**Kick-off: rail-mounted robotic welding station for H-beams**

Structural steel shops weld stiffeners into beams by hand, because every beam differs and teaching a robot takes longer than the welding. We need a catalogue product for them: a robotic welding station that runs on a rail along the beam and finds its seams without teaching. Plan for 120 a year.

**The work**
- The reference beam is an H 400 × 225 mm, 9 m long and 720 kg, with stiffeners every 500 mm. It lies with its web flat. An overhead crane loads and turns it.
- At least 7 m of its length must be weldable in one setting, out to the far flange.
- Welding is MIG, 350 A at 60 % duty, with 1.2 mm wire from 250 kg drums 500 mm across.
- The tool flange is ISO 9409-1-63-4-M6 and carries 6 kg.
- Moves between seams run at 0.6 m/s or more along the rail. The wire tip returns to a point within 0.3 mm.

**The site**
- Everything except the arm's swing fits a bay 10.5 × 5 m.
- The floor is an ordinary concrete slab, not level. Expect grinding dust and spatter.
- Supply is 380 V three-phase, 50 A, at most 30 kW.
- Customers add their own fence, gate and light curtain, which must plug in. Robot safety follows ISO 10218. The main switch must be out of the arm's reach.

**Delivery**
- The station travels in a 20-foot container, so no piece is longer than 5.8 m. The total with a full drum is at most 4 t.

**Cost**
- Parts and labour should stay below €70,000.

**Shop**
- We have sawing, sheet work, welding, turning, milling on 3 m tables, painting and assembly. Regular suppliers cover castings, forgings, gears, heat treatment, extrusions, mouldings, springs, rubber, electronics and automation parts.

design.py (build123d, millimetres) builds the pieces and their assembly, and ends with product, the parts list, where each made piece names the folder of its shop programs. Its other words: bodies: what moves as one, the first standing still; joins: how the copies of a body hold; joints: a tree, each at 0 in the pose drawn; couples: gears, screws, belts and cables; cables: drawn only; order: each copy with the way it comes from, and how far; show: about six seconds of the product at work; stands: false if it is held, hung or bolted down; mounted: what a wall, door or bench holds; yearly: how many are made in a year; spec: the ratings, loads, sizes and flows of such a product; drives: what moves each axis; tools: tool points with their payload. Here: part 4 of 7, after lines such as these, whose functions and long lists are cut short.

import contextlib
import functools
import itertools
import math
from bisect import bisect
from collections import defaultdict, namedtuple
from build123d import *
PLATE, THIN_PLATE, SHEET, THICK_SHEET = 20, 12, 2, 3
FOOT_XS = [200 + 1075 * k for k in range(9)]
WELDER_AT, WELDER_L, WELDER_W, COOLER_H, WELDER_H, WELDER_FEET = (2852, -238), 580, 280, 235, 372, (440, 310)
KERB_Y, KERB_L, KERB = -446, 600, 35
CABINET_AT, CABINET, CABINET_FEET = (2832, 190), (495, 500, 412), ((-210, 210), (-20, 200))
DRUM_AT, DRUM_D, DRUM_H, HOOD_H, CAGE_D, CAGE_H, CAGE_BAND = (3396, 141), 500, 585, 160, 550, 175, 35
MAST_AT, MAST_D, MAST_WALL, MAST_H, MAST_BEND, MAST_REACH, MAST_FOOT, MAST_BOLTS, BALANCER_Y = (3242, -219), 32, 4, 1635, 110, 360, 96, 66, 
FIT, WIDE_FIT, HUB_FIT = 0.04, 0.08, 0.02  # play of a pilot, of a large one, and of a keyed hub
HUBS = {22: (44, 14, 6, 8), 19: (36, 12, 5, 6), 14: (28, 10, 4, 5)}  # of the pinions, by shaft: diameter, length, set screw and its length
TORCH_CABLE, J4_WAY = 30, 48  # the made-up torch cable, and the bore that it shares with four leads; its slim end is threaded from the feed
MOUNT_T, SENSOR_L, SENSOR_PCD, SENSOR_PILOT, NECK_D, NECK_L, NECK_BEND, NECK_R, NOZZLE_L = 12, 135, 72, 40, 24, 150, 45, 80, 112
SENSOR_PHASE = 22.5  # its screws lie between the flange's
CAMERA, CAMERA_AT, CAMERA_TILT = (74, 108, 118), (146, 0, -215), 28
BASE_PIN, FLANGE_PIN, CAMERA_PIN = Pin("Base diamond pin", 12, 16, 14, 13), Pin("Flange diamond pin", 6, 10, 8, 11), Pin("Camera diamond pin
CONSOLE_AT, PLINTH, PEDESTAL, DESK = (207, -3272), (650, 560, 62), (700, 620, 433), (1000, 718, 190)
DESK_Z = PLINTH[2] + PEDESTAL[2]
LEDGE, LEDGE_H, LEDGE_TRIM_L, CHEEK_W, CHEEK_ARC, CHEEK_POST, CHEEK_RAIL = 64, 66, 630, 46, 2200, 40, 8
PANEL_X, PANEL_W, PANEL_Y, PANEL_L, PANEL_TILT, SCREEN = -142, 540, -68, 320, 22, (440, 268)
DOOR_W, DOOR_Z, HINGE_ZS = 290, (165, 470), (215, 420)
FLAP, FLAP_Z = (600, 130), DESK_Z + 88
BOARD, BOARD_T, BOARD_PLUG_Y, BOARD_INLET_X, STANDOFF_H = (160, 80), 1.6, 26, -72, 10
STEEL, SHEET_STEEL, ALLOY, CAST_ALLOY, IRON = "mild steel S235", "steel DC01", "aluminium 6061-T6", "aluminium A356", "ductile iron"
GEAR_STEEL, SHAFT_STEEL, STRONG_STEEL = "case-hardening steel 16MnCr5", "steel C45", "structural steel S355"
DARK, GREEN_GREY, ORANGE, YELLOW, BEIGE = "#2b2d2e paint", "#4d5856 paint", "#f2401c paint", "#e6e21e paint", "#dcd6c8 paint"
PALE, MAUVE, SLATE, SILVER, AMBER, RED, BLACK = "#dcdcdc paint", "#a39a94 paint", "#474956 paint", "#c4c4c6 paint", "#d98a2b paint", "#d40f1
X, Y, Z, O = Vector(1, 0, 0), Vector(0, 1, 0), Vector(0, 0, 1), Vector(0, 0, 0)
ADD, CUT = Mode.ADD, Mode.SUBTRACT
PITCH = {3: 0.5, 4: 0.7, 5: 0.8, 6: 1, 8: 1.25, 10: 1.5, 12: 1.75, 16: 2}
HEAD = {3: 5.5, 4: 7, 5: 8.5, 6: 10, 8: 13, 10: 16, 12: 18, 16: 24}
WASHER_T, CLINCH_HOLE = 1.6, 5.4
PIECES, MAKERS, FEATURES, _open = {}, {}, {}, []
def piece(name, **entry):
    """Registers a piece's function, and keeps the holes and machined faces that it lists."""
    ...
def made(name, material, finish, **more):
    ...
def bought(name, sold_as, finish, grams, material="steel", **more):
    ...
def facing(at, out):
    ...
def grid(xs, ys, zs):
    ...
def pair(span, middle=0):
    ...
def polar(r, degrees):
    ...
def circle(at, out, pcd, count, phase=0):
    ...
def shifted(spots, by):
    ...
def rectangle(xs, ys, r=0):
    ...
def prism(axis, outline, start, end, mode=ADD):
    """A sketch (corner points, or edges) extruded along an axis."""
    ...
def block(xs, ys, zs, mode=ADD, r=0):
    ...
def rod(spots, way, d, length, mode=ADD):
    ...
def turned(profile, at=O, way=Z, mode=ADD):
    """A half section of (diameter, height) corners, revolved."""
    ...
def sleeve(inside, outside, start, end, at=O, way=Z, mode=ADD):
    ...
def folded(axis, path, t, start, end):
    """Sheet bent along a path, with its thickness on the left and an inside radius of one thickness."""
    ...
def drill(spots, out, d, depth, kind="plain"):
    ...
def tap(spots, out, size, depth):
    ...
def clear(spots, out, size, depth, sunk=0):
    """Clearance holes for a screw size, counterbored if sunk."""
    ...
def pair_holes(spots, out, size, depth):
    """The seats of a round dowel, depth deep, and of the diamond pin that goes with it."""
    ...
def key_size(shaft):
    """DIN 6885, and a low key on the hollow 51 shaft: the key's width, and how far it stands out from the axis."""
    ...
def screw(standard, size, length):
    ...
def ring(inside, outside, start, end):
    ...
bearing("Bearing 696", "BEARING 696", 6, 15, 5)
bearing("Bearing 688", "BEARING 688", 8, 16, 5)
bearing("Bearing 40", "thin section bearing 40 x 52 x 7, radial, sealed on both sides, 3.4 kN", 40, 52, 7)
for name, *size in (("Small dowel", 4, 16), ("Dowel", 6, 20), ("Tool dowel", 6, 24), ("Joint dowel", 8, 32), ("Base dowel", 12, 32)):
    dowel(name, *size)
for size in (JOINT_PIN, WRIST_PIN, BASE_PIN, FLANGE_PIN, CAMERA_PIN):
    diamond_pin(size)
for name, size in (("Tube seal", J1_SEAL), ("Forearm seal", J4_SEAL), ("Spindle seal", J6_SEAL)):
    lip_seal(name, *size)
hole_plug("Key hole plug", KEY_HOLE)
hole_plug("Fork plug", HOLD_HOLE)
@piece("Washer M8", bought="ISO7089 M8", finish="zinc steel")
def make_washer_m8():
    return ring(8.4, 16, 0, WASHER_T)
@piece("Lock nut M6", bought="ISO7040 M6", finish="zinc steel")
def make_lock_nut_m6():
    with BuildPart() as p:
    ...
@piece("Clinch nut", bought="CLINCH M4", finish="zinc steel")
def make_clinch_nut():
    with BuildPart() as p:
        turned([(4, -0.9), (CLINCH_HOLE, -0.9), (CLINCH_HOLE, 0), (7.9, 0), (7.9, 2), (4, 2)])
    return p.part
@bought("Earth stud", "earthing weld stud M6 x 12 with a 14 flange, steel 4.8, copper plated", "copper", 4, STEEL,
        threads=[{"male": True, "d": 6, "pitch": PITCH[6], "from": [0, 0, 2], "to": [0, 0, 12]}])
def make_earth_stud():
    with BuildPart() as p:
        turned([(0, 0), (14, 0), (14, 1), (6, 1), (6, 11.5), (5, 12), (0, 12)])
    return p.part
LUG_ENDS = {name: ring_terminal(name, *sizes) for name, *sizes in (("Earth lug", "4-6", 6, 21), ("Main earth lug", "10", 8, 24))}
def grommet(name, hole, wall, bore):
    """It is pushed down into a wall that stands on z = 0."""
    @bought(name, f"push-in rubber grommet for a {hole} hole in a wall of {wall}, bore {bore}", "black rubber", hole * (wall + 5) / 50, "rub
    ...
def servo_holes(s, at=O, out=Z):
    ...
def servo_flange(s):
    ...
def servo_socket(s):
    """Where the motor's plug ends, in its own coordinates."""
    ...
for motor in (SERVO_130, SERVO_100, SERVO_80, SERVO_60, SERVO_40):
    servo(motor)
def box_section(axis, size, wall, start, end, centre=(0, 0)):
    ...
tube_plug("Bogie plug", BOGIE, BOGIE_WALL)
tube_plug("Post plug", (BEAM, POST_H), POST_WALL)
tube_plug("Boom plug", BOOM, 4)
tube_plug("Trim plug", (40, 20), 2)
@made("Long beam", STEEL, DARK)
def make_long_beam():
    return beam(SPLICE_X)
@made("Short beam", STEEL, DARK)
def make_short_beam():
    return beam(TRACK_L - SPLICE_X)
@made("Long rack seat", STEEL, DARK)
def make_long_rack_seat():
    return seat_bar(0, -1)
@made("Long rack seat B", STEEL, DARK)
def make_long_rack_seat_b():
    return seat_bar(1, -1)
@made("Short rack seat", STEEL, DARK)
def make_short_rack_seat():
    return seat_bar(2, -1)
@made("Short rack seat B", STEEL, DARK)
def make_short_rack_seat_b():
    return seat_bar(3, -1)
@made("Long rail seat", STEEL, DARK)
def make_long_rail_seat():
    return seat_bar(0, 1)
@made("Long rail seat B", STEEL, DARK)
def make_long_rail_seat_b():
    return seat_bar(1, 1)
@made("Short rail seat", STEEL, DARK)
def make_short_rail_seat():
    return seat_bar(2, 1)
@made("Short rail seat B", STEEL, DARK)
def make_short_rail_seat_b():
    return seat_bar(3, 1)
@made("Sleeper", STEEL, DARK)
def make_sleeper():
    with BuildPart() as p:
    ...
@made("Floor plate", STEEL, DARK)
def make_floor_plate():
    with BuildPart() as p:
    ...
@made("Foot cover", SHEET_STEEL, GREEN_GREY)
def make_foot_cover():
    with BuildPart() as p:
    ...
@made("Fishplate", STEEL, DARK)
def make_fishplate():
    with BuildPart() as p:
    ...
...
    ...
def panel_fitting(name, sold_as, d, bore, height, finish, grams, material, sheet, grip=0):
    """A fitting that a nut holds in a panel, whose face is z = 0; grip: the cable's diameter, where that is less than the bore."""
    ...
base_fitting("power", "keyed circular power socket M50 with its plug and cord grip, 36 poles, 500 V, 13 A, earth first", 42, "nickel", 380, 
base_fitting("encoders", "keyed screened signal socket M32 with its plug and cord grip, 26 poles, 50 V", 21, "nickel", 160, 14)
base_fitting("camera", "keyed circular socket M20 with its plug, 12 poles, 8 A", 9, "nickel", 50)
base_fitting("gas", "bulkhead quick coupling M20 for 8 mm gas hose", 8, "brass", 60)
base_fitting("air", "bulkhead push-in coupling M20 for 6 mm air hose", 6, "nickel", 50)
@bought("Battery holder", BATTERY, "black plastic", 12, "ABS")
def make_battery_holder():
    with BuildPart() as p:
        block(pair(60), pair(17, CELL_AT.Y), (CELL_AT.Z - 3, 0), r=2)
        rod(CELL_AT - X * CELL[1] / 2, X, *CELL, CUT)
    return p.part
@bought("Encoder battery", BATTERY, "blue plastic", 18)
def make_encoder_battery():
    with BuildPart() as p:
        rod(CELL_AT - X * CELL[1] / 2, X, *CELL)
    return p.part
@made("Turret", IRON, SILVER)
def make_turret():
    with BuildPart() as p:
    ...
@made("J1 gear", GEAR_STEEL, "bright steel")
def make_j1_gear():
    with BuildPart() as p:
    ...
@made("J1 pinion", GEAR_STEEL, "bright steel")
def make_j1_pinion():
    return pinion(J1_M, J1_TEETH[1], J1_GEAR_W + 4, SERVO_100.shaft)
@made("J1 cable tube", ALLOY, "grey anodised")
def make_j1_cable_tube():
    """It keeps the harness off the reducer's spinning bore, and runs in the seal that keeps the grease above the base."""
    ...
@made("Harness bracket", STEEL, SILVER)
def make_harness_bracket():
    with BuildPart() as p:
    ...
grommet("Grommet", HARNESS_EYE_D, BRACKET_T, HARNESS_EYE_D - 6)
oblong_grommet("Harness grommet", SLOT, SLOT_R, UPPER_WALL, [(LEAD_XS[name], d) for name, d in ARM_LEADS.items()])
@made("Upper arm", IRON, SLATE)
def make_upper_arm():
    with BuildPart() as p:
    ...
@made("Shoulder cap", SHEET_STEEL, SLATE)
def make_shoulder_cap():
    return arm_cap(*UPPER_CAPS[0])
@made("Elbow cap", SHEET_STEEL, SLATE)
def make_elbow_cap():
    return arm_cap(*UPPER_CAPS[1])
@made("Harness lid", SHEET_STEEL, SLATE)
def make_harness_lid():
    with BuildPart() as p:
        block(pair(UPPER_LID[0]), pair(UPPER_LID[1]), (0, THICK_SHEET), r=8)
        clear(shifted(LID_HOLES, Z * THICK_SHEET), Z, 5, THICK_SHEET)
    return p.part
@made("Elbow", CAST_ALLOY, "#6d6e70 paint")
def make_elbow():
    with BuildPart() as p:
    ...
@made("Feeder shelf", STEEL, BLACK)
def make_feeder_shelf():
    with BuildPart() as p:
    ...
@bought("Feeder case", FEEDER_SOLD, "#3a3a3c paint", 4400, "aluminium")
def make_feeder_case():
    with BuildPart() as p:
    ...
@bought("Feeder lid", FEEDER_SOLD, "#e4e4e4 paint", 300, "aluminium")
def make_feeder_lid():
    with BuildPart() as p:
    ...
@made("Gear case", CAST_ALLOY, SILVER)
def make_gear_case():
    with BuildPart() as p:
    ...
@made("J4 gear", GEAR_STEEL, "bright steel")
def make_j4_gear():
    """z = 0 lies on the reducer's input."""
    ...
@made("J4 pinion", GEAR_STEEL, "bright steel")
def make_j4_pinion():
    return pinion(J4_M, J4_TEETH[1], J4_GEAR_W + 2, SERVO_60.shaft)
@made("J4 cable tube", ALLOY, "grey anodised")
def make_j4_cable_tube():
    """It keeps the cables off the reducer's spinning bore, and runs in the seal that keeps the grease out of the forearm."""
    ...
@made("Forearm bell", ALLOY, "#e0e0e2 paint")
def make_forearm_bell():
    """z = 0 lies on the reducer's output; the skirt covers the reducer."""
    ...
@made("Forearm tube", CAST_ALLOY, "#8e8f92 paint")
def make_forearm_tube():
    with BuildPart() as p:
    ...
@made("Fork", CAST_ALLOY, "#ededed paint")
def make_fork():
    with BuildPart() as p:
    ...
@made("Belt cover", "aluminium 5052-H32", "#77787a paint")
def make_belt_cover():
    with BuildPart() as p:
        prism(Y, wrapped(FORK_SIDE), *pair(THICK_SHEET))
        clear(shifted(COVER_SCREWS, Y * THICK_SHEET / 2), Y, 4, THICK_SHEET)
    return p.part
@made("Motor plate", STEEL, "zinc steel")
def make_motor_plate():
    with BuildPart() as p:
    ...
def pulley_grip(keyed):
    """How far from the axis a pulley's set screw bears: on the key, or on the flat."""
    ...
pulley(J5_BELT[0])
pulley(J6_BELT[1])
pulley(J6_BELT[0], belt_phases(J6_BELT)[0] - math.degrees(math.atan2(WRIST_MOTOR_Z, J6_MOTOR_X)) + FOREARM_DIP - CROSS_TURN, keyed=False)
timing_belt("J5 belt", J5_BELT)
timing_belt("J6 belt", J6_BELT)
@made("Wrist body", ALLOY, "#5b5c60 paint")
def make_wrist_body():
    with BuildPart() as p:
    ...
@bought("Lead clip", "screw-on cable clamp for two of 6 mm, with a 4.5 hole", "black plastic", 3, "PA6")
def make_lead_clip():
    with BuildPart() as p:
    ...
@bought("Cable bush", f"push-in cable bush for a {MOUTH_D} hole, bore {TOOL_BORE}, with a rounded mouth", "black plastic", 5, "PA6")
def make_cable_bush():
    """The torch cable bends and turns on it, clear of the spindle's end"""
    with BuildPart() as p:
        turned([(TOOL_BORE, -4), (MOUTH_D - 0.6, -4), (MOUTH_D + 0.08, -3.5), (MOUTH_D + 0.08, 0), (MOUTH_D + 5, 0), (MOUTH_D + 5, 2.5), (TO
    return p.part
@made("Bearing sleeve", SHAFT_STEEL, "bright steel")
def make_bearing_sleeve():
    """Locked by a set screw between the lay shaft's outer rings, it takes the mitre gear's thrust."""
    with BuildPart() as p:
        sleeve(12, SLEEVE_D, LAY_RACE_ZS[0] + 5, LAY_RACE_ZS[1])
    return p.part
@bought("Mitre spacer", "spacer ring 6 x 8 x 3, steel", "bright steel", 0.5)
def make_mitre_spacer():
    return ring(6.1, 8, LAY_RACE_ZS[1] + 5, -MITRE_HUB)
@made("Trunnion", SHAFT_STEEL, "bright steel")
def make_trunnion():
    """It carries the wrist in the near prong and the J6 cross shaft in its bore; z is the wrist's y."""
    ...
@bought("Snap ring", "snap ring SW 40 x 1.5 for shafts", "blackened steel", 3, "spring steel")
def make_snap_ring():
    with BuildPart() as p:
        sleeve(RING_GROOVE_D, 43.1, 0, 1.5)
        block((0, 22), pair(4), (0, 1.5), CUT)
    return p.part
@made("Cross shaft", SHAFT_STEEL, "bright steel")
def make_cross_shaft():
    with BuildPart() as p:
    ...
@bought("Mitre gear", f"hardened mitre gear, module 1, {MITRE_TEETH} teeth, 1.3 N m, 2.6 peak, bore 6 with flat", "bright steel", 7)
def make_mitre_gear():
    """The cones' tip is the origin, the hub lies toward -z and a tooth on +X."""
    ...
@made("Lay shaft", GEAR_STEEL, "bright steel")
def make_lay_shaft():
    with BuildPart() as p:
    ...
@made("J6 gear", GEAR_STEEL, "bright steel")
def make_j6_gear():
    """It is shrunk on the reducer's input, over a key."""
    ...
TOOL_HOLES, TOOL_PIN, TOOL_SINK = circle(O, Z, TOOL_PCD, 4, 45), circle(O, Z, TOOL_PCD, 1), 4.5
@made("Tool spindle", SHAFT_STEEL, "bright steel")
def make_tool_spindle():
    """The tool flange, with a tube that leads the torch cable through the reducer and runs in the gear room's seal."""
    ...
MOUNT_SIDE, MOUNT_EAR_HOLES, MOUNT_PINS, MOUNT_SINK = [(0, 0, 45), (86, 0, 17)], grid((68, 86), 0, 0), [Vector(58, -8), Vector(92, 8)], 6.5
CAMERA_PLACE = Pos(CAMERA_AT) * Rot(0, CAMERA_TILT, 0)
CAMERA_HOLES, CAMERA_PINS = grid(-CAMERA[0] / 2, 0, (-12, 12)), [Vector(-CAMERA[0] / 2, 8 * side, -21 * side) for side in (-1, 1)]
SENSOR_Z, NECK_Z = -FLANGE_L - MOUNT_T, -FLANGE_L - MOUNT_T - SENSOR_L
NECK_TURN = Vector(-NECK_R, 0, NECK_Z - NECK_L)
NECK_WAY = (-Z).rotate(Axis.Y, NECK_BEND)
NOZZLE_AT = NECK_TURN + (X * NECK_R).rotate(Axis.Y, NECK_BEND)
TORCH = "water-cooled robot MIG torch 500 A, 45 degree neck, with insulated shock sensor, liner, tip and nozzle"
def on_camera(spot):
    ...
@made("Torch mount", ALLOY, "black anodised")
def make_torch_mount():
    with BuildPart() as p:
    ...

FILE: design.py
def camera_arm_side():
    low, high = (on_camera((-CAMERA[0] / 2, 0, z)) for z in (-28, 46))
    behind = on_camera((-CAMERA[0] / 2 - 22, 0, -28)), on_camera((-CAMERA[0] / 2 - 22, 0, 30))  # the flat for the screws' heads
    return [(50, SENSOR_Z, 2), (50, SENSOR_Z - 34, 10), (behind[1].X, behind[1].Z, 9), (behind[0].X, behind[0].Z, 4), (low.X, low.Z, 2), (high.X, high.Z, 2), (100, SENSOR_Z, 2)]


@made("Camera arm", ALLOY, "black anodised")
def make_camera_arm():
    with BuildPart() as p:
        prism(Y, camera_arm_side(), *pair(28))
        tap(shifted(MOUNT_EAR_HOLES, Z * SENSOR_Z), Z, 5, 16)
        clear([on_camera(q - X * 22) for q in CAMERA_HOLES], -Plane(CAMERA_PLACE).x_dir, 5, 22)
        pair_holes(shifted(MOUNT_PINS, Z * SENSOR_Z), Z, CAMERA_PIN, 9)
        pair_holes([on_camera(q) for q in CAMERA_PINS], Plane(CAMERA_PLACE).x_dir, CAMERA_PIN, 9)
    return p.part


CAMERA_SOLD = "3D laser line camera 24 V, with filter, air knife and spatter window"
CAMERA_PORTS = {name: Vector(x, 30, CAMERA[2] / 2 + 14) for name, x in (("camera", 0), ("air", 18))}  # its socket, and the air knife's fitting


@bought("Camera", CAMERA_SOLD, "#8c8d90 paint", 900, "aluminium")
def make_camera():
    with BuildPart() as p:
        xs, ys, zs = (pair(v) for v in CAMERA)
        block(xs, ys, zs, r=8)
        for side in (-1, 1):
            prism(Y, rectangle(pair(CAMERA[0] - 26), pair(CAMERA[2] - 30), 5), *pair(4, side * ys[1]), CUT)
        block(pair(CAMERA[0] - 20), pair(CAMERA[1] - 20), (zs[0], zs[0] + 3), CUT, r=4)
        rod(CAMERA_PORTS["camera"], -Z, 16, 14)
        rod(CAMERA_PORTS["air"], -Z, 11, 14)
        rod(Vector(xs[0] + 5, -36, zs[0]), Y, 8, 72)  # the air knife, which blows across the window
        tap(CAMERA_HOLES, -X, 5, 10)
        drill(CAMERA_PINS, -X, 4, 9, "reamed")
    return p.part


@bought("Camera window", CAMERA_SOLD, "dark glass", 25, "glass")
def make_camera_window():
    with BuildPart() as p:
        block(pair(CAMERA[0] - 20), pair(CAMERA[1] - 20), (1 - CAMERA[2] / 2, 3 - CAMERA[2] / 2), r=4)
    return p.part


@bought("Shock sensor", TORCH, "#b9b7b5 paint", 950, "aluminium")
def make_shock_sensor():
    with BuildPart() as p:
        spigot, socket = SENSOR_PILOT - FIT, TORCH_CABLE + 1
        turned([(socket, 3), (spigot - 1, 3), (spigot, 2.5), (spigot, 0), (82, 0), (82, -6), (54, -6), (54, -22), (80, -24), (80, -78), (66, -84), (66, -96), (56, -100), (60, -106), (44, -116),
                (44, -SENSOR_L), (6, -SENSOR_L), (6, -30), (socket, -30)])
        rod(circle(Z * -22, -Z, SENSOR_PCD + 6, 4, SENSOR_PHASE), -Z, 16, 90, CUT)  # flutes for the key
        clear(circle(Z * -6, -Z, SENSOR_PCD, 4, SENSOR_PHASE), -Z, 5, 6)
        drill(TOOL_PIN, Z, 6, 7, "reamed")
    return p.part


@bought("Torch neck", TORCH, "#57585a plastic", 520, "copper")
def make_torch_neck():
    with BuildPart() as p:
        sleeve(6, NECK_D, NECK_Z - NECK_L, NECK_Z)
        revolve(Plane.XY.offset(NECK_Z - NECK_L) * Face(Wire.make_circle(NECK_D / 2), [Wire.make_circle(3)]), Axis(NECK_TURN, Y), NECK_BEND)
        sleeve(6, NECK_D, 0, 30, NOZZLE_AT, NECK_WAY)
        sleeve(6, NECK_D + 4, NECK_Z + 30 - NECK_L, NECK_Z)  # its insulating sleeve
    return p.part


@bought("Torch nozzle", TORCH, "nickel", 130, "copper")
def make_torch_nozzle():
    with BuildPart() as p:
        end = NOZZLE_L
        turned([(1.4, 30), (29, 30), (29, 52), (26, 54), (26, end - 24), (20, end), (16, end), (20, end - 24), (20, 60), (8, 60), (8, end - 6), (5, end), (1.4, end)], NOZZLE_AT, NECK_WAY)
    return p.part


# ================================================================ welding plant
WELDER = "pulsed MIG inverter 500 A, 380 V, with feeder drive, robot interface and stop input, bolted on its water cooler of 9 litres with pump, fan and flow switch"
FRAME_BAR, BUMPER_L = 20, 90


def welder_side(inset, height, nose):
    (front, back), top = pair(WELDER_L - 2 * inset), height - inset
    return [(front, inset), (back, inset), (back, top, 14), (front + 0.7 * nose, top, 14)] + ([(front, top - nose, 14)] if nose else [])


def corner_frame(height, nose=0):
    prism(Y, welder_side(0, height, nose), *pair(WELDER_W))
    prism(Y, welder_side(FRAME_BAR, height, nose), *pair(WELDER_W), CUT)
    block(pair(WELDER_L), pair(WELDER_W - 2 * FRAME_BAR), (FRAME_BAR, height - FRAME_BAR), CUT)
    block(pair(WELDER_L - 2 * FRAME_BAR), pair(WELDER_W - 2 * FRAME_BAR), (0, height), CUT)


def panelled(height, frame, nose=0):
    prism(Y, welder_side(4, height, nose), *pair(WELDER_W - 8))
    add(frame, mode=CUT)
    for side in (-1, 1):
        block((30, 52), pair(12, side * (WELDER_W / 2 - 4)), (FRAME_BAR, height - FRAME_BAR), CUT)  # the seam between the side panels


@bought("Cooler frame", WELDER, "#4a0c10 plastic", 4000, "ABS")
def make_cooler_frame():
    with BuildPart() as p:
        corner_frame(COOLER_H)
        for spot in COOLER_HOLES:
            block(pair(40, spot.X), sorted((math.copysign(WELDER_W / 2 - 1, spot.Y), spot.Y + math.copysign(12, spot.Y))), (0, 5))
        clear(shifted(COOLER_HOLES, Z * 5), Z, 8, 5)
    return p.part


@bought("Cooler case", WELDER, "#2c2c2f paint", 22000)
def make_cooler_case():
    with BuildPart() as p:
        panelled(COOLER_H, make_cooler_frame())
        with Locations(*grid((-15, 100), pair(WELDER_W - 8), range(50, 180, 14))):  # louvres
            Box(70, 8, 7, mode=CUT)
        rod(grid(4 - WELDER_L / 2, pair(60), 150), -X, 18, 20)  # flow and return
    return p.part


@bought("Welder frame", WELDER, "#4a0c10 plastic", 4500, "ABS")
def make_welder_frame():
    with BuildPart() as p:
        corner_frame(WELDER_H - 12, 90)
        for spot in grid(pair(WELDER_L - BUMPER_L), pair(WELDER_W), 0):  # the bumpers at its foot
            block(pair(BUMPER_L, spot.X), pair(12, spot.Y), (0, 2 * FRAME_BAR), r=4)
        rod(grid(WELDER_L / 2, pair(WELDER_W - FRAME_BAR), range(80, 281, 100)), X, 10, 3)  # the back panel's screws
    return p.part


@bought("Welder case", WELDER, "#2c2c2f paint", 40000)
def make_welder_case():
    with BuildPart() as p:
        panelled(WELDER_H - 12, make_welder_frame(), 90)
        rod(grid(4 - WELDER_L / 2, pair(140), 70), -X, 40, 22)  # torch and work sockets
        rod(Vector(4 - WELDER_L / 2, -20, 70), -X, 20, 22)  # the feeder's
        with Locations(*grid(WELDER_L / 2 - 4, 0, range(60, 260, 16))):  # the fan's grille
            Box(8, 170, 8, mode=CUT)
    return p.part


@bought("Welder top", WELDER, RED, 1800, "ABS")
def make_welder_top():
    with BuildPart() as p:
        xs, z = (75 - WELDER_L / 2, WELDER_L / 2 - 16), WELDER_H - 12
        block(xs, pair(WELDER_W - 8), (z, z + 5), r=10)
        rod(grid(xs[0] + 6, pair(WELDER_W - 28), z + 12), X, 22, xs[1] - xs[0] - 12)  # handles
    return p.part


@made("Kerb", STEEL, PALE)
def make_kerb():
    with BuildPart() as p:
        prism(X, [(0, 0), (KERB, 0), (KERB, 4), (4, 4), (4, KERB), (0, KERB)], *pair(KERB_L))
        clear(shifted(KERB_HOLES, Z * 4), Z, 8, 4)
    return p.part


@bought("Wire drum", "fibre drum of 1.2 mm welding wire, 250 kg", "#8d8478 paint", 258000)
def make_wire_drum():
    with BuildPart() as p:
        turned([(0, 0), (DRUM_D, 0), (DRUM_D, DRUM_H), (DRUM_D - 10, DRUM_H), (DRUM_D - 10, DRUM_H - 90), (330, DRUM_H - 90), (330, 8), (0, 8)])
    return p.part


@bought("Drum hood", "pay-off cone for a 500 wire drum", "#ececec plastic", 1100, "PP")
def make_drum_hood():
    with BuildPart() as p:
        turned([(DRUM_D + 1, -10), (DRUM_D + 6, -10), (DRUM_D + 6, 3), (96, HOOD_H), (14, HOOD_H), (14, HOOD_H - 3), (94, HOOD_H - 3), (DRUM_D - 4, 0), (DRUM_D + 1, 0)])
    return p.part


@made("Cage hoop", STEEL, BLACK)
def make_cage_hoop():
    with BuildPart() as p:
        sleeve(CAGE_D - 2 * THICK_SHEET, CAGE_D, 0, CAGE_BAND)
    return p.part


@made("Cage stave", STEEL, BLACK)
def make_cage_stave():
    with BuildPart() as p:
        block(pair(45), (CAGE_D / 2, CAGE_D / 2 + THICK_SHEET), (0, CAGE_H))
    return p.part


@made("Mast foot", STEEL, BEIGE)
def make_mast_foot():
    with BuildPart() as p:
        block(pair(MAST_FOOT), pair(MAST_FOOT), (0, THIN_PLATE), r=14)
        clear(shifted(MAST_HOLES, Z * THIN_PLATE), Z, 8, THIN_PLATE)
    return p.part


@made("Mast", STRONG_STEEL, "#77777a paint")
def make_mast():
    with BuildPart() as p:
        knee, bore = MAST_H - MAST_BEND, MAST_D - 2 * MAST_WALL
        sleeve(bore, MAST_D, THIN_PLATE, knee)
        revolve(Plane.XY.offset(knee) * Face(Wire.make_circle(MAST_D / 2), [Wire.make_circle(bore / 2)]), Axis((0, MAST_BEND, knee), -X), 90)
        sleeve(bore, MAST_D, MAST_BEND, MAST_REACH, Z * MAST_H, Y)
    return p.part


@bought("Mast plug", f"ribbed end plug for round pipe {MAST_D} x {MAST_WALL}", "black plastic", 5, "LDPE")
def make_mast_plug():
    with BuildPart() as p:
        shank = MAST_D - 2 * MAST_WALL + 0.08
        turned([(0, 3), (MAST_D, 3, 1.5), (MAST_D, 0), (shank, 0), (shank, -11), (shank - 2, -12), (shank - 5, -12), (shank - 5, 0), (0, 0)])
    return p.part


@bought("Balancer", "spring balancer 1 to 3 kg with tube clip and conduit hook", "#3a3b3e plastic", 650, "PA6")
def make_balancer():
    with BuildPart() as p:
        turned([(0, -24), (84, -24, 12), (84, 24, 12), (0, 24)], Z * -66, X)
        rod(Y * -10, Y, MAST_D + 8, 20)
        block(pair(8), pair(16), (-30, 0))
        rod(Y * -10, Y, MAST_D, 20, CUT)
        rod(Z * -104, -Z, 5, 20)
        sleeve(16, 26, *pair(8), Z * -134, X)
    return p.part


# ---------------------------------------------------------------- control cabinet (its cover faces +y)
CAB_W, CAB_D, CAB_H = CABINET
CAB_LIP, CAB_EAVES = 24, 10  # the frame's width all round, and how far the hood stands out over the cover's joint
BACKPLATE, BACKPLATE_T, STUD_COLLAR = (CAB_W - 2 * CAB_LIP - 7, CAB_H - 2 * CAB_LIP - 6), 4, 22  # it passes the frame with its units on
BACKPLATE_Y, DRIVE_ROW_Z, UPPER_ROW_Z = SHEET + STUD_COLLAR + BACKPLATE_T - CAB_D / 2, 132, 308
BACKPLATE_HOLES = [Vector(x, BACKPLATE_Y, z) for xs, z in zip(((-153, 163), (-153, 125)), pair(BACKPLATE[1] - 18, CAB_H / 2)) for x in xs]
GASKET_T, GASKET_GAP, GASKET_STOP, GASKET_HOLE = 6, 4, 8, 7.7  # the cover's foam, and the spacer rings that let it be squeezed by a third
COVER_Y, (COVER_SCREW_X, COVER_SCREW_Z) = CAB_D / 2 + GASKET_GAP, (CAB_W - CAB_LIP, CAB_H - CAB_LIP - 2)
CAB_COVER_HOLES = (grid([COVER_SCREW_X * k / 4 for k in range(-2, 3)], CAB_D / 2, pair(COVER_SCREW_Z, CAB_H / 2))
                   + grid(pair(COVER_SCREW_X), CAB_D / 2, pair(COVER_SCREW_Z / 3, CAB_H / 2)))
GLAND_SPOTS, BIG_GLANDS = grid(-CAB_W / 2, (20, 70, 120, 170), (50, 110)), (0, 3, 4, 5)
FAN_AT, FILTER_AT, FAN_HOLES = Vector(-CAB_W / 2, -65, 90), Vector(CAB_W / 2, -150, 320), grid(0, pair(105), pair(105))  # the air goes in low at the drives, and out high across them
COVER_SWITCHES = {name: Vector(x, COVER_Y + SHEET, 320) for name, x in (("Stop button", -140), ("Release selector", 60), ("Release button", 130))}  # all of 24 V, toward the aisle
BUFFER_UNIT, BUFFER_UNIT_AT = (110, 90, 84), Vector(110, COVER_Y - STUD_COLLAR, 170)  # inside the cover
BOARD_PLACE, BOARD_HOLES = Plane((178, BACKPLATE_Y, UPPER_ROW_Z - 3), x_dir=-Z, z_dir=Y), grid(range(-75, 76, 50), pair(70), 0)
# Units on the backplate: what is sold, finish, grams, width, height, depth, and the x and z of each
UNITS = {
    "Servo drive": ("EtherCAT servo drive 380 V, 3 kW, 9 A, 27 A peak, with mains filter, brake chopper and built-in resistor 50 ohm 100 W, safe torque off and an isolated 24 V brake contact", "#30343a plastic", 1900, (56, 170, 170), [(x, DRIVE_ROW_Z) for x in (-187, -119, -51, 17)]),
    "Wrist drive": ("EtherCAT servo drive 230 V, 400 W, 2.8 A, 9 A peak, with fuse, safe torque off and an isolated 24 V brake contact", "#30343a plastic", 900, (44, 160, 150), [(x, DRIVE_ROW_Z - 5) for x in (79, 135, 191)]),
    "Breakers": ("circuit breakers 16 A three-pole and 6 A one-pole, with 10 mm2 terminals and neutral and earth blocks", "#d8d8d4 plastic", 500, (72, 110, 76), [(-182, UPPER_ROW_Z)]),
    "Contactor": ("safety contactor 380 V 50 A, 24 V coil, with mirror contact", "#d8d8d4 plastic", 900, (45, 110, 110), [(x, UPPER_ROW_Z) for x in (-121, -74)]),
    "Safety relay": ("two-channel safety relay 24 V, PL e, with six input pairs, muting, monitored reset, instant and delayed outputs", "yellow plastic", 380, (45, 110, 114), [(-27, UPPER_ROW_Z)]),
    "Fuse block": ("fuse block 24 V, eight ways, 2 to 6.3 A", "#8b8d90 plastic", 150, (24, 110, 70), [(10, UPPER_ROW_Z)]),
    "Power supply": ("enclosed power supply 24 V 240 W, 10 A, with fuse", "aluminium", 700, (48, 110, 115), [(49, UPPER_ROW_Z)]),
    "Motion controller": ("real-time EtherCAT motion controller 24 V, with safety-rated axis limits, digital and analogue inputs and outputs", "#30343a plastic", 700, (56, 110, 100), [(104, UPPER_ROW_Z)]),
}


def unit_holes(height):
    return grid(0, 0, pair(height + 16))


def backplate_unit(name, sold_as, finish, grams, size, screw=4):
    @bought(name, sold_as, finish, grams, "PC-ABS V0")
    def make_unit():
        w, h, d = size
        with BuildPart() as p:
            block(pair(w), (0, d), pair(h), r=2)
            block(pair(18), (0, 3), pair(h + 30))
            with Locations(*grid(0, d, pair(0.6 * h))):  # terminal blocks
                Box(w - 10, 16, 0.22 * h)
            clear(shifted(unit_holes(h), Y * 3), Y, screw, 3)
        return p.part


for name, entry in UNITS.items():
    backplate_unit(name, *entry[:4])
backplate_unit("Release supply", "24 V 2.5 A buffer unit with sealed lead accumulator 0.8 Ah, charger and fuse", "#8b8d90 plastic", 1000, BUFFER_UNIT, 6)


@made("Cabinet tub", SHEET_STEEL, MAUVE)
def make_cabinet_tub():
    with BuildPart() as p:
        left, right = pair(CAB_W)
        folded(Y, [(left, CAB_H - SHEET), (left, 0), (right, 0), (right, CAB_H - SHEET)], SHEET, *pair(CAB_D - 2 * SHEET))
        clear(shifted(CABINET_HOLES, Z * SHEET), Z, 8, SHEET)
        for k, spot in enumerate(GLAND_SPOTS):
            drill([spot], -X, 32.4 if k in BIG_GLANDS else 25.4, SHEET)
        for spot, out in ((FAN_AT, -X), (FILTER_AT, X)):
            rod(spot, -out, 114, SHEET, CUT)
            drill(shifted(FAN_HOLES, spot), out, CLINCH_HOLE, SHEET)
    return p.part


@made("Cabinet hood", SHEET_STEEL, "#b5ada4 paint")
def make_cabinet_hood():
    with BuildPart() as p:
        folded(X, [(CAB_D / 2 + CAB_EAVES, CAB_H), (-CAB_D / 2, CAB_H), (-CAB_D / 2, 0)], SHEET, *pair(CAB_W - 2 * SHEET))
    return p.part


CAB_OPENING, COVER_OUTLINE = rectangle(pair(CAB_W - 2 * CAB_LIP), (CAB_LIP, CAB_H - CAB_LIP), 6), rectangle(pair(CAB_W - 4), (3, CAB_H - 3), 6)


@made("Cabinet frame", SHEET_STEEL, MAUVE)
def make_cabinet_frame():
    with BuildPart() as p:
        prism(Y, rectangle(pair(CAB_W), (0, CAB_H - SHEET), 3), CAB_D / 2 - SHEET, CAB_D / 2)
        prism(Y, CAB_OPENING, CAB_D / 2 - SHEET, CAB_D / 2, CUT)
        drill(CAB_COVER_HOLES, Y, CLINCH_HOLE, SHEET)
    return p.part


@made("Cabinet cover", SHEET_STEEL, MAUVE)
def make_cabinet_cover():
    with BuildPart() as p:
        prism(Y, COVER_OUTLINE, COVER_Y, COVER_Y + SHEET)
        clear(shifted(CAB_COVER_HOLES, Y * (GASKET_GAP + SHEET)), Y, 4, SHEET)
        drill(list(COVER_SWITCHES.values()), Y, 22.4, SHEET)
    return p.part


@made("Cabinet gasket", "foam", "black rubber")
def make_cabinet_gasket():
    """Self-adhesive closed-cell EPDM in one piece, drawn at its free thickness."""
    with BuildPart() as p:
        prism(Y, COVER_OUTLINE, COVER_Y - GASKET_T, COVER_Y)
        prism(Y, CAB_OPENING, COVER_Y - GASKET_T, COVER_Y, CUT)
        drill(shifted(CAB_COVER_HOLES, Y * GASKET_GAP), Y, GASKET_HOLE, GASKET_T)  # they grip the spacer rings
    return p.part


@bought("Cover spacer", f"spacer ring 4.3 x {GASKET_STOP} x {GASKET_GAP}, steel", "zinc steel", 1)
def make_cover_spacer():
    return ring(4.3, GASKET_STOP, 0, GASKET_GAP)


@bought("Panel stud", f"shouldered weld stud M6 x 14 on a collar 14 x {STUD_COLLAR}, steel 4.8", "copper", 30, STEEL,
        threads=[{"male": True, "d": 6, "pitch": PITCH[6], "from": [0, 0, STUD_COLLAR + 1], "to": [0, 0, STUD_COLLAR + 14]}])
def make_panel_stud():
    with BuildPart() as p:
        turned([(0, 0), (14, 0), (14, STUD_COLLAR), (6, STUD_COLLAR), (6, STUD_COLLAR + 13), (4.5, STUD_COLLAR + 14), (0, STUD_COLLAR + 14)])
    return p.part


@made("Backplate", STEEL, "zinc steel")
def make_backplate():
    """It is fitted out, wired and tested on the bench, and then hung on four studs."""
    with BuildPart() as p:
        prism(Y, rectangle(pair(BACKPLATE[0]), pair(BACKPLATE[1], CAB_H / 2), 4), BACKPLATE_Y - BACKPLATE_T, BACKPLATE_Y)
        drill(BACKPLATE_HOLES, Y, 7, BACKPLATE_T)
        for _, _, _, (_, height, _), spots in UNITS.values():
            tap([q + Vector(x, BACKPLATE_Y, z) for x, z in spots for q in unit_holes(height)], Y, 4, BACKPLATE_T)
        tap([BOARD_PLACE.from_local_coords(q) for q in BOARD_HOLES], Y, 3, BACKPLATE_T)
    return p.part


@made("Brake board", "FR4", "green")
def make_brake_board():
    with BuildPart() as p:
        block(pair(BOARD[0]), pair(BOARD[1]), (0, BOARD_T))
        drill(shifted(BOARD_HOLES, Z * BOARD_T), Z, 3.2, BOARD_T)
    return p.part


@bought("Board spacer", f"hexagon standoff M3 x {STANDOFF_H}, male and female", "nickel", 2, "brass",
        threads=[{"male": male, "d": 3, "pitch": PITCH[3], "from": [0, 0, start], "to": [0, 0, end]} for male, start, end in ((True, 0, -5), (False, STANDOFF_H, STANDOFF_H - 7))])
def make_board_spacer():
    with BuildPart() as p:
        prism(Z, [polar(HEAD[3] / math.sqrt(3), 60 * k) for k in range(6)], 0, STANDOFF_H)
        rod(O, -Z, 3, 5)
        rod(Z * STANDOFF_H, -Z, 3, 7, CUT)
    return p.part


def grille(depth):
    with BuildPart() as p:
        prism(X, rectangle(pair(120), pair(120), 7), -depth, 0)
        with Locations(*grid(-depth / 2, 0, range(-42, 43, 12))):
            Box(depth, 78, 6, mode=CUT)
        clear(shifted(FAN_HOLES, X * -depth), -X, 4, depth)
    return p.part


FAN_T, FILTER_T = 25, 11


@bought("Cabinet fan", f"filter fan 120 x {FAN_T}, 24 V 12 W, 150 m3/h, with guard", "black plastic", 260, "PBT-GF30")
def make_cabinet_fan():
    return grille(FAN_T)


@bought("Outlet filter", f"outlet filter 120 x {FILTER_T}, with mat and gasket", "black plastic", 70, "ABS V0")
def make_outlet_filter():
    return grille(FILTER_T)


panel_fitting("Panel gland", "nylon panel gland M25 x 1.5 for 9 to 17 mm, IP68", 25, 17, 30, "light grey plastic", 20, "PA6", SHEET)
panel_fitting("Small gland", "nylon panel gland M20 x 1.5 for 6 to 12 mm, IP68", 20, 12, 26, "light grey plastic", 12, "PA6", SHEET)
panel_fitting("Mains gland", "nylon panel gland M32 x 1.5 for 11 to 21 mm, IP68", 32, 21, 36, "light grey plastic", 34, "PA6", SHEET)
panel_fitting("Guard socket", "keyed circular socket M20, 8 poles, 24 V 2 A, with cap", 20, 9, 18, "nickel", 35, "brass", SHEET)
SWITCH_L, SWITCH_DEPTH = 46, 84  # behind the panel: a switch, and the main switch's block


def panel_switch(name, sold_as, finish, head):
    thread = lambda male, top, end: [{"male": male, "d": 22, "pitch": 1.5, "from": [0, 0, top], "to": [0, 0, end]}]

    @bought(name, sold_as, finish, 60, "PA6", threads=thread(True, 0, -13))
    def make_switch():
        with BuildPart() as p:
            turned([(0, -SWITCH_L), (21, -SWITCH_L), (21, -13), (22, -13), (22, 0), *head])
        return p.part

    @bought(f"{name} nut", sold_as, "grey plastic", 4, "PA6", threads=thread(False, -SHEET, -SHEET - 6))
    def make_nut():
        return ring(22, 29, -SHEET - 6, -SHEET)


panel_switch("Stop button", "emergency stop button 22 mm, 40 mm head, twist release, 2 NC", "red plastic", [(29.5, 0), (29.5, 11), (22, 11), (22, 20), (40, 20), (40, 39, 10), (0, 39)])
BUTTON_HEAD, KEY_HEAD = [(29.5, 0), (29.5, 11), (23, 11), (23, 9), (0, 9)], [(29.5, 0), (29.5, 11), (20, 13), (20, 22), (0, 22)]
panel_switch("Reset button", "push button 22 mm, flush, 24 V, 1 NO", "blue plastic", BUTTON_HEAD)
panel_switch("Release button", "push button 22 mm, flush, spring return, 24 V 3 A, 2 NO, IP65", "yellow plastic", BUTTON_HEAD)
panel_switch("Release selector", "rotary switch 22 mm, 24 V 2 A, two poles, off and seven ways, IP65", "black plastic", KEY_HEAD)
panel_switch("Override switch", "key switch 22 mm, spring return, 24 V, 2 NO", "black plastic", KEY_HEAD)
MAIN_SWITCH = "main switch and circuit breaker 380 V 50 A, three poles and neutral, with a lockable handle for a 22 hole"
panel_switch("Main switch", MAIN_SWITCH, "red plastic", [(60, 0), (60, 8), (40, 10), (36, 32), (0, 32)])


@bought("Main switch block", MAIN_SWITCH, "#d8d8d4 plastic", 350, "PA6 V0")
def make_main_switch_block():
    with BuildPart() as p:
        block(pair(54), pair(76), (-SWITCH_DEPTH, -14), r=3)
        rod(Z * -SWITCH_L, Z, 21, 32, CUT)
    return p.part


# ================================================================ console (its front faces -y)
DESK_TOP = DESK_Z + DESK[2] + SHEET
LEDGE_Y, LEDGE_Z = DESK[1] / 2 - LEDGE, DESK_TOP + LEDGE_H
PANEL = Plane((PANEL_X, PANEL_Y, DESK_TOP + SHEET), x_dir=X, z_dir=Z.rotate(Axis.X, PANEL_TILT))
PANEL_TOP = PANEL.from_local_coords((0, PANEL_L))
SCREEN_HOLES, COMPUTER_HOLES, FLAP_HOLES = grid(pair(100), pair(100), 0), grid(pair(330), pair(160), 0), grid(DESK[0] / 2, pair(FLAP[0] - 24), pair(FLAP[1] - 24, FLAP_Z))
HANDLE_HOLES = grid(DESK[0] / 2, pair(96), FLAP_Z + 30)
ARCH_ENDS = Vector(-DESK[1] / 2, DESK_TOP + 3), Vector(DESK[1] / 2, LEDGE_Z + 6)
ARCH_CHORD = ARCH_ENDS[1] - ARCH_ENDS[0]
ARCH_CENTRE = sum(ARCH_ENDS, O) / 2 + ARCH_CHORD.normalized().cross(Z) * math.sqrt(CHEEK_ARC ** 2 - ARCH_CHORD.length ** 2 / 4)
FRONT_Y, KNOB_AT = -PEDESTAL[1] / 2, Vector(24, 0, 330)
# Along the top of the left cheek, over 600 above the floor and outside the arm's reach; the stop stands out at the operator's hand
CONSOLE_SWITCHES = {name: Vector(-DESK[0] / 2, y, z) for name, y, z in (("Stop button", -300, 665), ("Reset button", -220, 665), ("Override switch", -160, 665), ("Main switch", 150, 635))}
GLAND_Z, GUARD_SOCKET_Z = 120, 220
# In the back, with their x and z: the cables, and the sockets for the guards that fence the cell
CONSOLE_PORTS = {"supply": ("Mains gland", -240, GLAND_Z), "mains": ("Mains gland", -160, GLAND_Z),
                 **{name: ("Small gland", 60 * k - 60, GLAND_Z) for k, name in enumerate(("stop", "network", "computer", "earth"))},
                 **{name: ("Guard socket", 60 * k + 60, GUARD_SOCKET_Z) for k, name in enumerate(("light curtain", "gate switch", "fence stops", "enabling switch"))}}
GUARD_RELAY, GUARD_RELAY_PLACE = (90, 110, 70), Plane((420, 0, DESK_Z + SHEET), x_dir=X, z_dir=-Y)  # behind the service flap
GUARD_RELAY_HOLES = [GUARD_RELAY_PLACE.from_local_coords(q) for q in unit_holes(GUARD_RELAY[1])]
backplate_unit("Guard relay", "configurable two-channel safety relay 24 V, PL e, with eight input pairs, monitored reset and two output pairs", "yellow plastic", 420, GUARD_RELAY)
KEYBOARD_AT, DESK_WAY, DESK_WAY_D = Vector(-134, -250, DESK_TOP), Vector(-134, -95, DESK_TOP), 20
grommet("Desk grommet", DESK_WAY_D, SHEET, 14)


@made("Plinth half", SHEET_STEEL, PALE)
def make_plinth_half():
    with BuildPart() as p:
        left, right = pair(PLINTH[0])
        folded(Z, [(right, 0), (right, PLINTH[1] / 2), (left, PLINTH[1] / 2), (left, 0)], SHEET, 0, PLINTH[2])
    return p.part


@made("Pedestal floor", SHEET_STEEL, PALE)
def make_pedestal_floor():
    with BuildPart() as p:
        block(pair(PEDESTAL[0]), pair(PEDESTAL[1]), (PLINTH[2], PLINTH[2] + SHEET), r=4)
        drill(shifted(COMPUTER_HOLES, Z * (PLINTH[2] + SHEET)), Z, CLINCH_HOLE, SHEET)
    return p.part


def pedestal_wall():
    left, right = pair(PEDESTAL[0])
    folded(Z, [(left, FRONT_Y + 55), (left, FRONT_Y), (right, FRONT_Y), (right, FRONT_Y + 55)], SHEET, PLINTH[2] + SHEET, DESK_Z)


@made("Pedestal front", SHEET_STEEL, PALE)
def make_pedestal_front():
    with BuildPart() as p:
        pedestal_wall()
        prism(Y, rectangle(pair(2 * DOOR_W - 20), (DOOR_Z[0] + 10, DOOR_Z[1] - 10), 5), FRONT_Y, FRONT_Y + SHEET, CUT)
    return p.part

@made("Pedestal back", SHEET_STEEL, PALE)
def make_pedestal_back():
    with BuildPart() as p:
        pedestal_wall()
        for fitting, x, z in CONSOLE_PORTS.values():  # it stands turned round
            drill([Vector(-x, FRONT_Y, z)], -Y, 32.4 if fitting == "Mains gland" else 20.4, SHEET)
        with Locations(*grid((-150, 0, 150), FRONT_Y, range(340, 440, 14))):  # vents
            Box(110, 3 * SHEET, 5, mode=CUT)
    return p.part


@made("Pedestal side", SHEET_STEEL, "#cfc8d0 paint")
def make_pedestal_side():
    with BuildPart() as p:
        block((PEDESTAL[0] / 2 - 2 * SHEET, PEDESTAL[0] / 2 - SHEET), pair(PEDESTAL[1] - 60), (PLINTH[2] + SHEET, DESK_Z))
    return p.part


@made("Right door", SHEET_STEEL, PALE)
def make_right_door():
    with BuildPart() as p:
        prism(Y, rectangle((1, DOOR_W), DOOR_Z, 3), FRONT_Y - SHEET, FRONT_Y)
        clear([KNOB_AT + Y * (FRONT_Y - SHEET)], -Y, 4, SHEET)
    return p.part


@made("Left door", SHEET_STEEL, PALE)
def make_left_door():
    with BuildPart() as p:
        prism(Y, rectangle((-DOOR_W, -1), DOOR_Z, 3), FRONT_Y - SHEET, FRONT_Y)
    return p.part


HINGE = "concealed weld-on torque hinge with swan neck, all steel, 0.8 N m, with a 90 degree stop"
HINGE_IN, HINGE_PAST, SWAN_NECK = 7.5, 14, (27, 30)  # its pin lies behind the front and past the door's edge


@bought("Hinge pin leaf", HINGE, PALE, 40)
def make_hinge_pin_leaf():
    with BuildPart() as p:
        rod(Z * -25, Z, 5.5, 50)
        for zs in ((-25, -10), (10, 25)):
            rod(Z * zs[0], Z, 9.8, 15)
            block((-12, 22), (SHEET - HINGE_IN, -1.5), zs)
        block((8, 22), (SHEET - HINGE_IN, -1.5), pair(20))  # the stop
    return p.part


@bought("Hinge door leaf", HINGE, PALE, 55)
def make_hinge_door_leaf():
    with BuildPart() as p:
        zs, (inside, outside) = pair(19.9), SWAN_NECK
        sleeve(2 * inside, 2 * outside, *zs)
        block((-1.5, outside), (-HINGE_IN, outside), zs, Mode.INTERSECT)
        block(pair(3), (0, inside + 1), zs)
        block((inside + 1, inside + 28), (-HINGE_IN, 3 - HINGE_IN), zs)
        rod(Z * zs[0], Z, 9.8, 19.9)
        rod(Z * -10, Z, 5.6, 20, CUT)
    return p.part


@bought("Door knob", "cabinet knob 22, tapped M4", "chrome", 20, "zinc")
def make_door_knob():
    with BuildPart() as p:
        turned([(0, 0), (12, 0), (12, 9), (22, 12), (22, 18, 3), (0, 18)])
        tap([O], -Z, 4, 11)
    return p.part


@made("Desk tub", SHEET_STEEL, PALE)
def make_desk_tub():
    with BuildPart() as p:
        front, back = pair(DESK[1])
        folded(X, [(front, DESK_TOP - SHEET), (front, DESK_Z), (back, DESK_Z), (back, LEDGE_Z - SHEET)], SHEET, *pair(DESK[0] - 2 * SHEET))
        block(pair(PEDESTAL[0] - 120), pair(PEDESTAL[1] - 120), (DESK_Z, DESK_Z + SHEET), CUT, r=20)
        drill(GUARD_RELAY_HOLES, Z, CLINCH_HOLE, SHEET)
    return p.part


@made("Desk top", SHEET_STEEL, "#f6f6f6 paint")
def make_desk_top():
    with BuildPart() as p:
        folded(X, [(DESK[1] / 2, LEDGE_Z), (LEDGE_Y, LEDGE_Z), (LEDGE_Y, DESK_TOP), (-DESK[1] / 2, DESK_TOP)], SHEET, *pair(DESK[0] - 2 * SHEET))
        block(pair(180, PANEL_X), (20, 190), (DESK_TOP - SHEET, DESK_TOP), CUT, r=12)  # for the screen's cable and screws
        drill([DESK_WAY], Z, DESK_WAY_D, SHEET)  # for the keyboard's
    return p.part


def arch(y, lift=0):
    return Vector(y, ARCH_CENTRE.Y + math.sqrt((CHEEK_ARC + lift) ** 2 - (y - ARCH_CENTRE.X) ** 2))


def cheek(front, back, low, xs):
    a, b = arch(front), arch(back)
    prism(X, [Edge.make_three_point_arc(a, arch(0), b), *Wire.make_polygon([b, (back, low), (front, low), a], close=False).edges()], *xs)


@made("Right cheek", SHEET_STEEL, "#cfc8d0 paint")
def make_right_cheek():
    with BuildPart() as p:
        xs = (DESK[0] / 2 - SHEET, DESK[0] / 2)
        cheek(*pair(DESK[1]), DESK_Z, xs)
        prism(X, rectangle(pair(FLAP[0] - 48), pair(FLAP[1] - 20, FLAP_Z), 5), *xs, CUT)
        drill(FLAP_HOLES, X, CLINCH_HOLE, SHEET)
    return p.part


@made("Left cheek", SHEET_STEEL, "#cfc8d0 paint")
def make_left_cheek():
    with BuildPart() as p:
        cheek(*pair(DESK[1]), DESK_Z, (-DESK[0] / 2, SHEET - DESK[0] / 2))
        drill(list(CONSOLE_SWITCHES.values()), -X, 22.4, SHEET)
    return p.part


@made("Cheek frame", SHEET_STEEL, PALE)
def make_cheek_frame():
    """Corner posts and rails that stiffen a cheek, and frame its panel."""
    with BuildPart() as p:
        xs, top = (DESK[0] / 2, DESK[0] / 2 + SHEET), ARCH_ENDS[0].Y
        prism(X, rectangle(pair(DESK[1]), (DESK_Z, top), 2), *xs)
        prism(X, rectangle(pair(DESK[1] - 2 * CHEEK_POST), (DESK_Z + CHEEK_RAIL, top - CHEEK_RAIL), 3), *xs, CUT)
    return p.part


@made("Inner cheek", SHEET_STEEL, PALE)
def make_inner_cheek():
    with BuildPart() as p:
        cheek(10 - DESK[1] / 2, LEDGE_Y - 3, DESK_TOP, pair(SHEET))
    return p.part


@made("Cheek trim", SHEET_STEEL, AMBER)
def make_cheek_trim():
    with BuildPart() as p:
        inner = [ARCH_ENDS[0], arch(0), ARCH_ENDS[1]]
        outer = [q + (q - ARCH_CENTRE).normalized() * SHEET for q in inner]
        prism(X, [Edge.make_three_point_arc(*inner), Edge.make_three_point_arc(*outer), Edge.make_line(inner[0], outer[0]), Edge.make_line(inner[2], outer[2])], *pair(CHEEK_W))
    return p.part


@made("Ledge trim", STEEL, AMBER)
def make_ledge_trim():
    with BuildPart() as p:
        box_section(X, (40, 20), 2, *pair(LEDGE_TRIM_L))
    return p.part


@made("Service flap", SHEET_STEEL, "#cfc8d0 paint")
def make_service_flap():
    with BuildPart() as p:
        prism(X, rectangle(pair(FLAP[0]), pair(FLAP[1], FLAP_Z), 4), DESK[0] / 2, DESK[0] / 2 + SHEET)
        clear(shifted(FLAP_HOLES + HANDLE_HOLES, X * SHEET), X, 4, SHEET)
    return p.part


@bought("Flap handle", "bow handle 96, tapped M4", "#55575c plastic", 40, "PA6-GF30")
def make_flap_handle():
    with BuildPart() as p:
        prism(Z, [(0, -55), (26, -55, 10), (26, 55, 10), (0, 55), (0, 41), (18, 41, 4), (18, -41, 4), (0, -41)], *pair(14))
        tap(grid(0, pair(96), 0), -X, 4, 12)
    return p.part


@made("Screen stand", SHEET_STEEL, "#f6f6f6 paint")
def make_screen_stand():
    with BuildPart() as p:
        folded(X, [(PANEL_TOP.Y, DESK_TOP), (PANEL_TOP.Y, PANEL_TOP.Z), (PANEL.origin.Y, PANEL.origin.Z)], SHEET, *pair(PANEL_W, PANEL_X))
        clear([PANEL.from_local_coords(q + Y * PANEL_L / 2) for q in SCREEN_HOLES], PANEL.z_dir, 4, SHEET)  # VESA 100
        drill([PANEL.from_local_coords((0, PANEL_L / 2))], PANEL.z_dir, 25, SHEET)
    return p.part


@made("Stand side", SHEET_STEEL, PALE)
def make_stand_side():
    with BuildPart() as p:
        low, high = (PANEL.from_local_coords((0, s, -SHEET)) for s in (12, PANEL_L - 8))
        prism(X, [(low.Y, DESK_TOP), (PANEL_TOP.Y - SHEET, DESK_TOP), (PANEL_TOP.Y - SHEET, high.Z - 3), (high.Y, high.Z), (low.Y, low.Z)], *pair(SHEET))
    return p.part


MONITOR = "industrial touch monitor 19 inch, 24 V 25 W, VESA 100"


@bought("Monitor", MONITOR, "black plastic", 3200, "ABS")
def make_monitor():
    with BuildPart() as p:
        block(pair(SCREEN[0]), pair(SCREEN[1]), (0, 14), r=14)
        block(pair(SCREEN[0] - 44), pair(SCREEN[1] - 44), (12, 14), CUT)
        tap(SCREEN_HOLES, -Z, 4, 9)
    return p.part


@bought("Monitor screen", MONITOR, "#fafafa plastic", 400, "PC")
def make_monitor_screen():
    with BuildPart() as p:
        block(pair(SCREEN[0] - 44), pair(SCREEN[1] - 44), (12, 13.5))
    return p.part


@bought("Keyboard", "USB keyboard with number pad", "#17152e plastic", 700, "ABS")
def make_keyboard():
    with BuildPart() as p:
        block(pair(500), pair(156), (0, 12), r=12)
        with Locations(*grid([x for x in range(-230, 231, 23) if x not in (92, 161)], range(-58, 60, 23), 14)):
            Box(19, 19, 6)
    return p.part


@bought("Mouse", "wireless mouse", "black plastic", 90, "ABS")
def make_mouse():
    with BuildPart() as p:
        prism(X, [(-52, 0), (52, 0), (52, 20, 8), (-5, 40, 60), (-52, 24, 12)], *pair(64))
        block(pair(62), pair(104), (0, 40), Mode.INTERSECT, r=26)
        block(pair(1.5), (2, 52), (18, 40), CUT)  # between the two buttons
        rod(Vector(-4, 22, 24), X, 22, 8)  # the wheel
    return p.part


@bought("Computer", "fanless industrial computer 230 V 90 W, with fuse, 24 V output and two network ports", "#30343a paint", 4500, "aluminium")
def make_computer():
    with BuildPart() as p:
        block(pair(300), pair(220), (0, 95), r=4)
        block(pair(350), pair(190), (0, 3))
        with Locations(*grid(range(-135, 136, 15), 0, 95)):
            Box(8, 220, 24, mode=CUT)
        clear(shifted(COMPUTER_HOLES, Z * 3), Z, 4, 3)
    return p.part


# ================================================================ putting it together
PLACES, BODIES, JOINS, JOINTS, COUPLES, DRIVES, STEPS = defaultdict(list), defaultdict(list), [], [], [], [], [[]]
HERE, ABOUT, PLUGS, STUDS = Location(), Rot(0, 0, 180), {}, {}
SIDES = (HERE, ABOUT)  # far side, near side
SCREWS = {"Screw": "ISO4762", "Button screw": "ISO7380", "Jack screw": "ISO4017", "Set screw": "ISO4026"}


def located(place):
    return place.location if isinstance(place, Plane) else place if isinstance(place, Location) else Pos(place)

class Link:
    """A body, and a frame on it in which pieces are placed."""

    def __init__(self, body, frame=HERE):
        self.body, self.frame = body, frame

    def __mul__(self, place):
        return Link(self.body, self.frame * located(place))

    def of(self, body):
        return Link(body, self.frame)

    def point(self, spot=O):
        return [round(v, 4) for v in (self.frame * Pos(Vector(spot))).position]

    def way(self, way):
        return [round(v, 6) for v in (self.frame * Pos(Vector(way))).position - self.frame.position]

    def toward(self, other):
        """The angle about z at which another frame's origin lies."""
        spot = (self.frame.inverse() * other.frame).position
        return math.degrees(math.atan2(spot.Y, spot.X))

    def has(self, name, *places):
        copies = []
        for place in places or [HERE]:
            PLACES[name].append(self.frame * located(place))
            copies.append(f"{name}-{len(PLACES[name])}")
        BODIES[self.body] += copies
        return copies

    def step(self, copies, way=Z, travel=300):
        STEPS[-1].append({"put": copies, "from": self.way(way), "travel": travel})
        return copies

    def put(self, name, *places, way=Z, travel=300):
        return self.step(self.has(name, *places), way, travel)

    def screw(self, size, length, spots, out=Z, kind="Screw", travel=0):
        name = f"{kind} M{size}x{length}"
        if name not in PIECES:
            finish = "blackened steel" if kind in ("Screw", "Set screw") else "zinc steel"
            piece(name, bought=f"{SCREWS[kind]} M{size}x{length}", finish=finish)(lambda: screw(SCREWS[kind], size, length))
        return self.put(name, *[facing(p, out) for p in spots], way=out, travel=travel or length + 2)

    def path(self, *moves):
        """The last step's way, from its place outward, where that is not straight."""
        STEPS[-1][-1] = {"put": STEPS[-1][-1]["put"], "path": [self.way(move) for move in moves]}

    def button(self, size, length, spots, out=Z):
        return self.screw(size, length, spots, out, "Button screw")

    @contextlib.contextmanager
    def group(self, name, way=Z, travel=300):
        STEPS.append([])
        yield
        STEPS[-2].append({"group": name, "steps": STEPS.pop()})
        self.step([f"@{name}"], way, travel)

    def hinge(self, name, on, axis=Z, **more):
        JOINTS.append({"name": name, "type": "hinge", "on": on.body, "moves": self.body, "at": self.point(), "axis": self.way(axis), **more})
        return self


def join(how, copies, *hosts):
    JOINS.extend([copy, host, how] for copy in copies for each in hosts for host in each)
    return copies


def couple(follows, drive, ratio, a, b, **more):
    COUPLES.append({"follows": follows, "drive": drive, "between": a + b, **({"ratio": ratio} if ratio else {}), **more})


def spin(angle):
    return Rot(0, 0, angle)


def motor_on(s, flange, rotor, socket=0, turn=0):
    """A servo's four parts, put in one step; rotor names its shaft's body and hinge."""
    shaft = (flange.of(rotor) * spin(turn)).hinge(rotor, flange)
    parts = [flange.has(f"{s.name} {part}", spin(socket))[0] for part in ("stator", "brake", "encoder")] + shaft.has(f"{s.name} rotor")
    flange.step(parts, -Z, s.reach + 40)
    PLUGS[rotor] = (flange * spin(socket), servo_socket(s), -Y)
    return shaft, parts[:1], parts[3:]


def motor_screws(s, flange, length):
    flange.screw(s.screw, length, servo_holes(s, Z * -servo_flange(s)), -Z)


def pinion_on(name, hub, shaft):
    """A pinion slid over its key and locked by its set screw."""
    _, length, size, screw_l = HUBS[shaft]
    copy = hub.put(name, travel=50)
    hub.screw(size, screw_l, [(key_size(shaft)[1] + screw_l, 0, -length / 2)], X, "Set screw")
    return copy


def drive(joint, stator, rotor, rated, peak, speed, **more):
    DRIVES.append({"joint": joint, "by": stator + rotor, "rated": rated, "peak": peak, "speed": speed, "brake": True, **more})


def pin(link, name, spots, way, depth, *hosts, travel=40):
    """Dowels that are pressed into a face at spots, and stand out toward way."""
    return join("press", link.put(name, *[facing(q - way * depth, way) for q in spots], way=way, travel=travel), *hosts)


def diamond(link, size, spot, way, locator, *hosts):
    """A diamond pin that is pressed into a face at spot, with its relief toward locator: the pilot's axis, or the round dowel."""
    return join("press", link.put(size.name, Plane(spot, x_dir=way.cross(locator - spot).cross(way), z_dir=way), way=way, travel=40), *hosts)


def pin_pair(link, name, size, spots, way, depth, *hosts):
    """A round dowel that locates, and a diamond pin that clocks."""
    pin(link, name, spots[:1], way, depth, *hosts)
    diamond(link, size, spots[1], way, spots[0], *hosts)


def bearing_in(name, shaft, housing, z, way):
    inner, outer = shaft.has(f"{name} inner ring", Z * z), shaft.of(housing.body).has(f"{name} outer ring", Z * z)
    shaft.step(inner + outer, way, 70)
    return inner, outer


def panel_fit(link, name, places):
    for place in places:
        (link * place).put(name, travel=50)
        (link * place).put(f"{name} nut", way=-Z, travel=45 if name.endswith(("switch", "button", "selector")) else 14)


def pulley_on(count, hub, keyed=True):
    """It slides on with its set screw in it, which is then tightened between the teeth."""
    with hub.group(f"{hub.body} pulley", travel=30):
        copy = hub.put(f"Pulley {count}")
        hub.screw(3, 5, [X * (pulley_grip(keyed) + 5)], X, "Set screw", 30)
    return copy


def bolt_through(link, spots, grip):
    link.screw(6, 16, spots, kind="Button screw", travel=60)
    link.put("Lock nut M6", *[facing(q - Z * grip, -Z) for q in spots], way=-Z, travel=12)


def clinched(link, name, *sides, way=Z):
    """A sheet that has its nuts pressed in before it is welded; sides: their places, and the way inward there."""
    with link.group(name.lower(), way):
        sheet = link.put(name)
        for spots, inward in sides:
            join("press", link.put("Clinch nut", *[facing(q, inward) for q in spots], way=inward, travel=10), sheet)
    return sheet


def earth_stud(name, at, host):
    """It is welded on before painting, and kept bare."""
    STUDS[name] = at
    join("weld", at.put("Earth stud", travel=20), host)


def lug_of(name):
    """The protective earth has the phases' 10 mm2 from the works supply to track, cabinet, panel, welder and deck."""
    return "Main earth lug" if name in ("supply", "to track", "track", "to chain", "mains", "to panel", "to welder", "to deck", "deck") else "Earth lug"


def earth_lugs(*names, way_in=()):
    for name in names:
        STUDS[name].put(lug_of(name), travel=14)
        if way_in:
            ground.path(*way_in)
        STUDS[name].put("Lock nut M6", Z * 2, travel=14)


# ---------------------------------------------------------------- track
ground, carriage, SEATS = Link("ground"), Link("carriage"), defaultdict(list)
FLOOR_PLATES = ground.put("Floor plate", *[Pos(x, 0, 0) * side for x in FOOT_XS for side in SIDES])
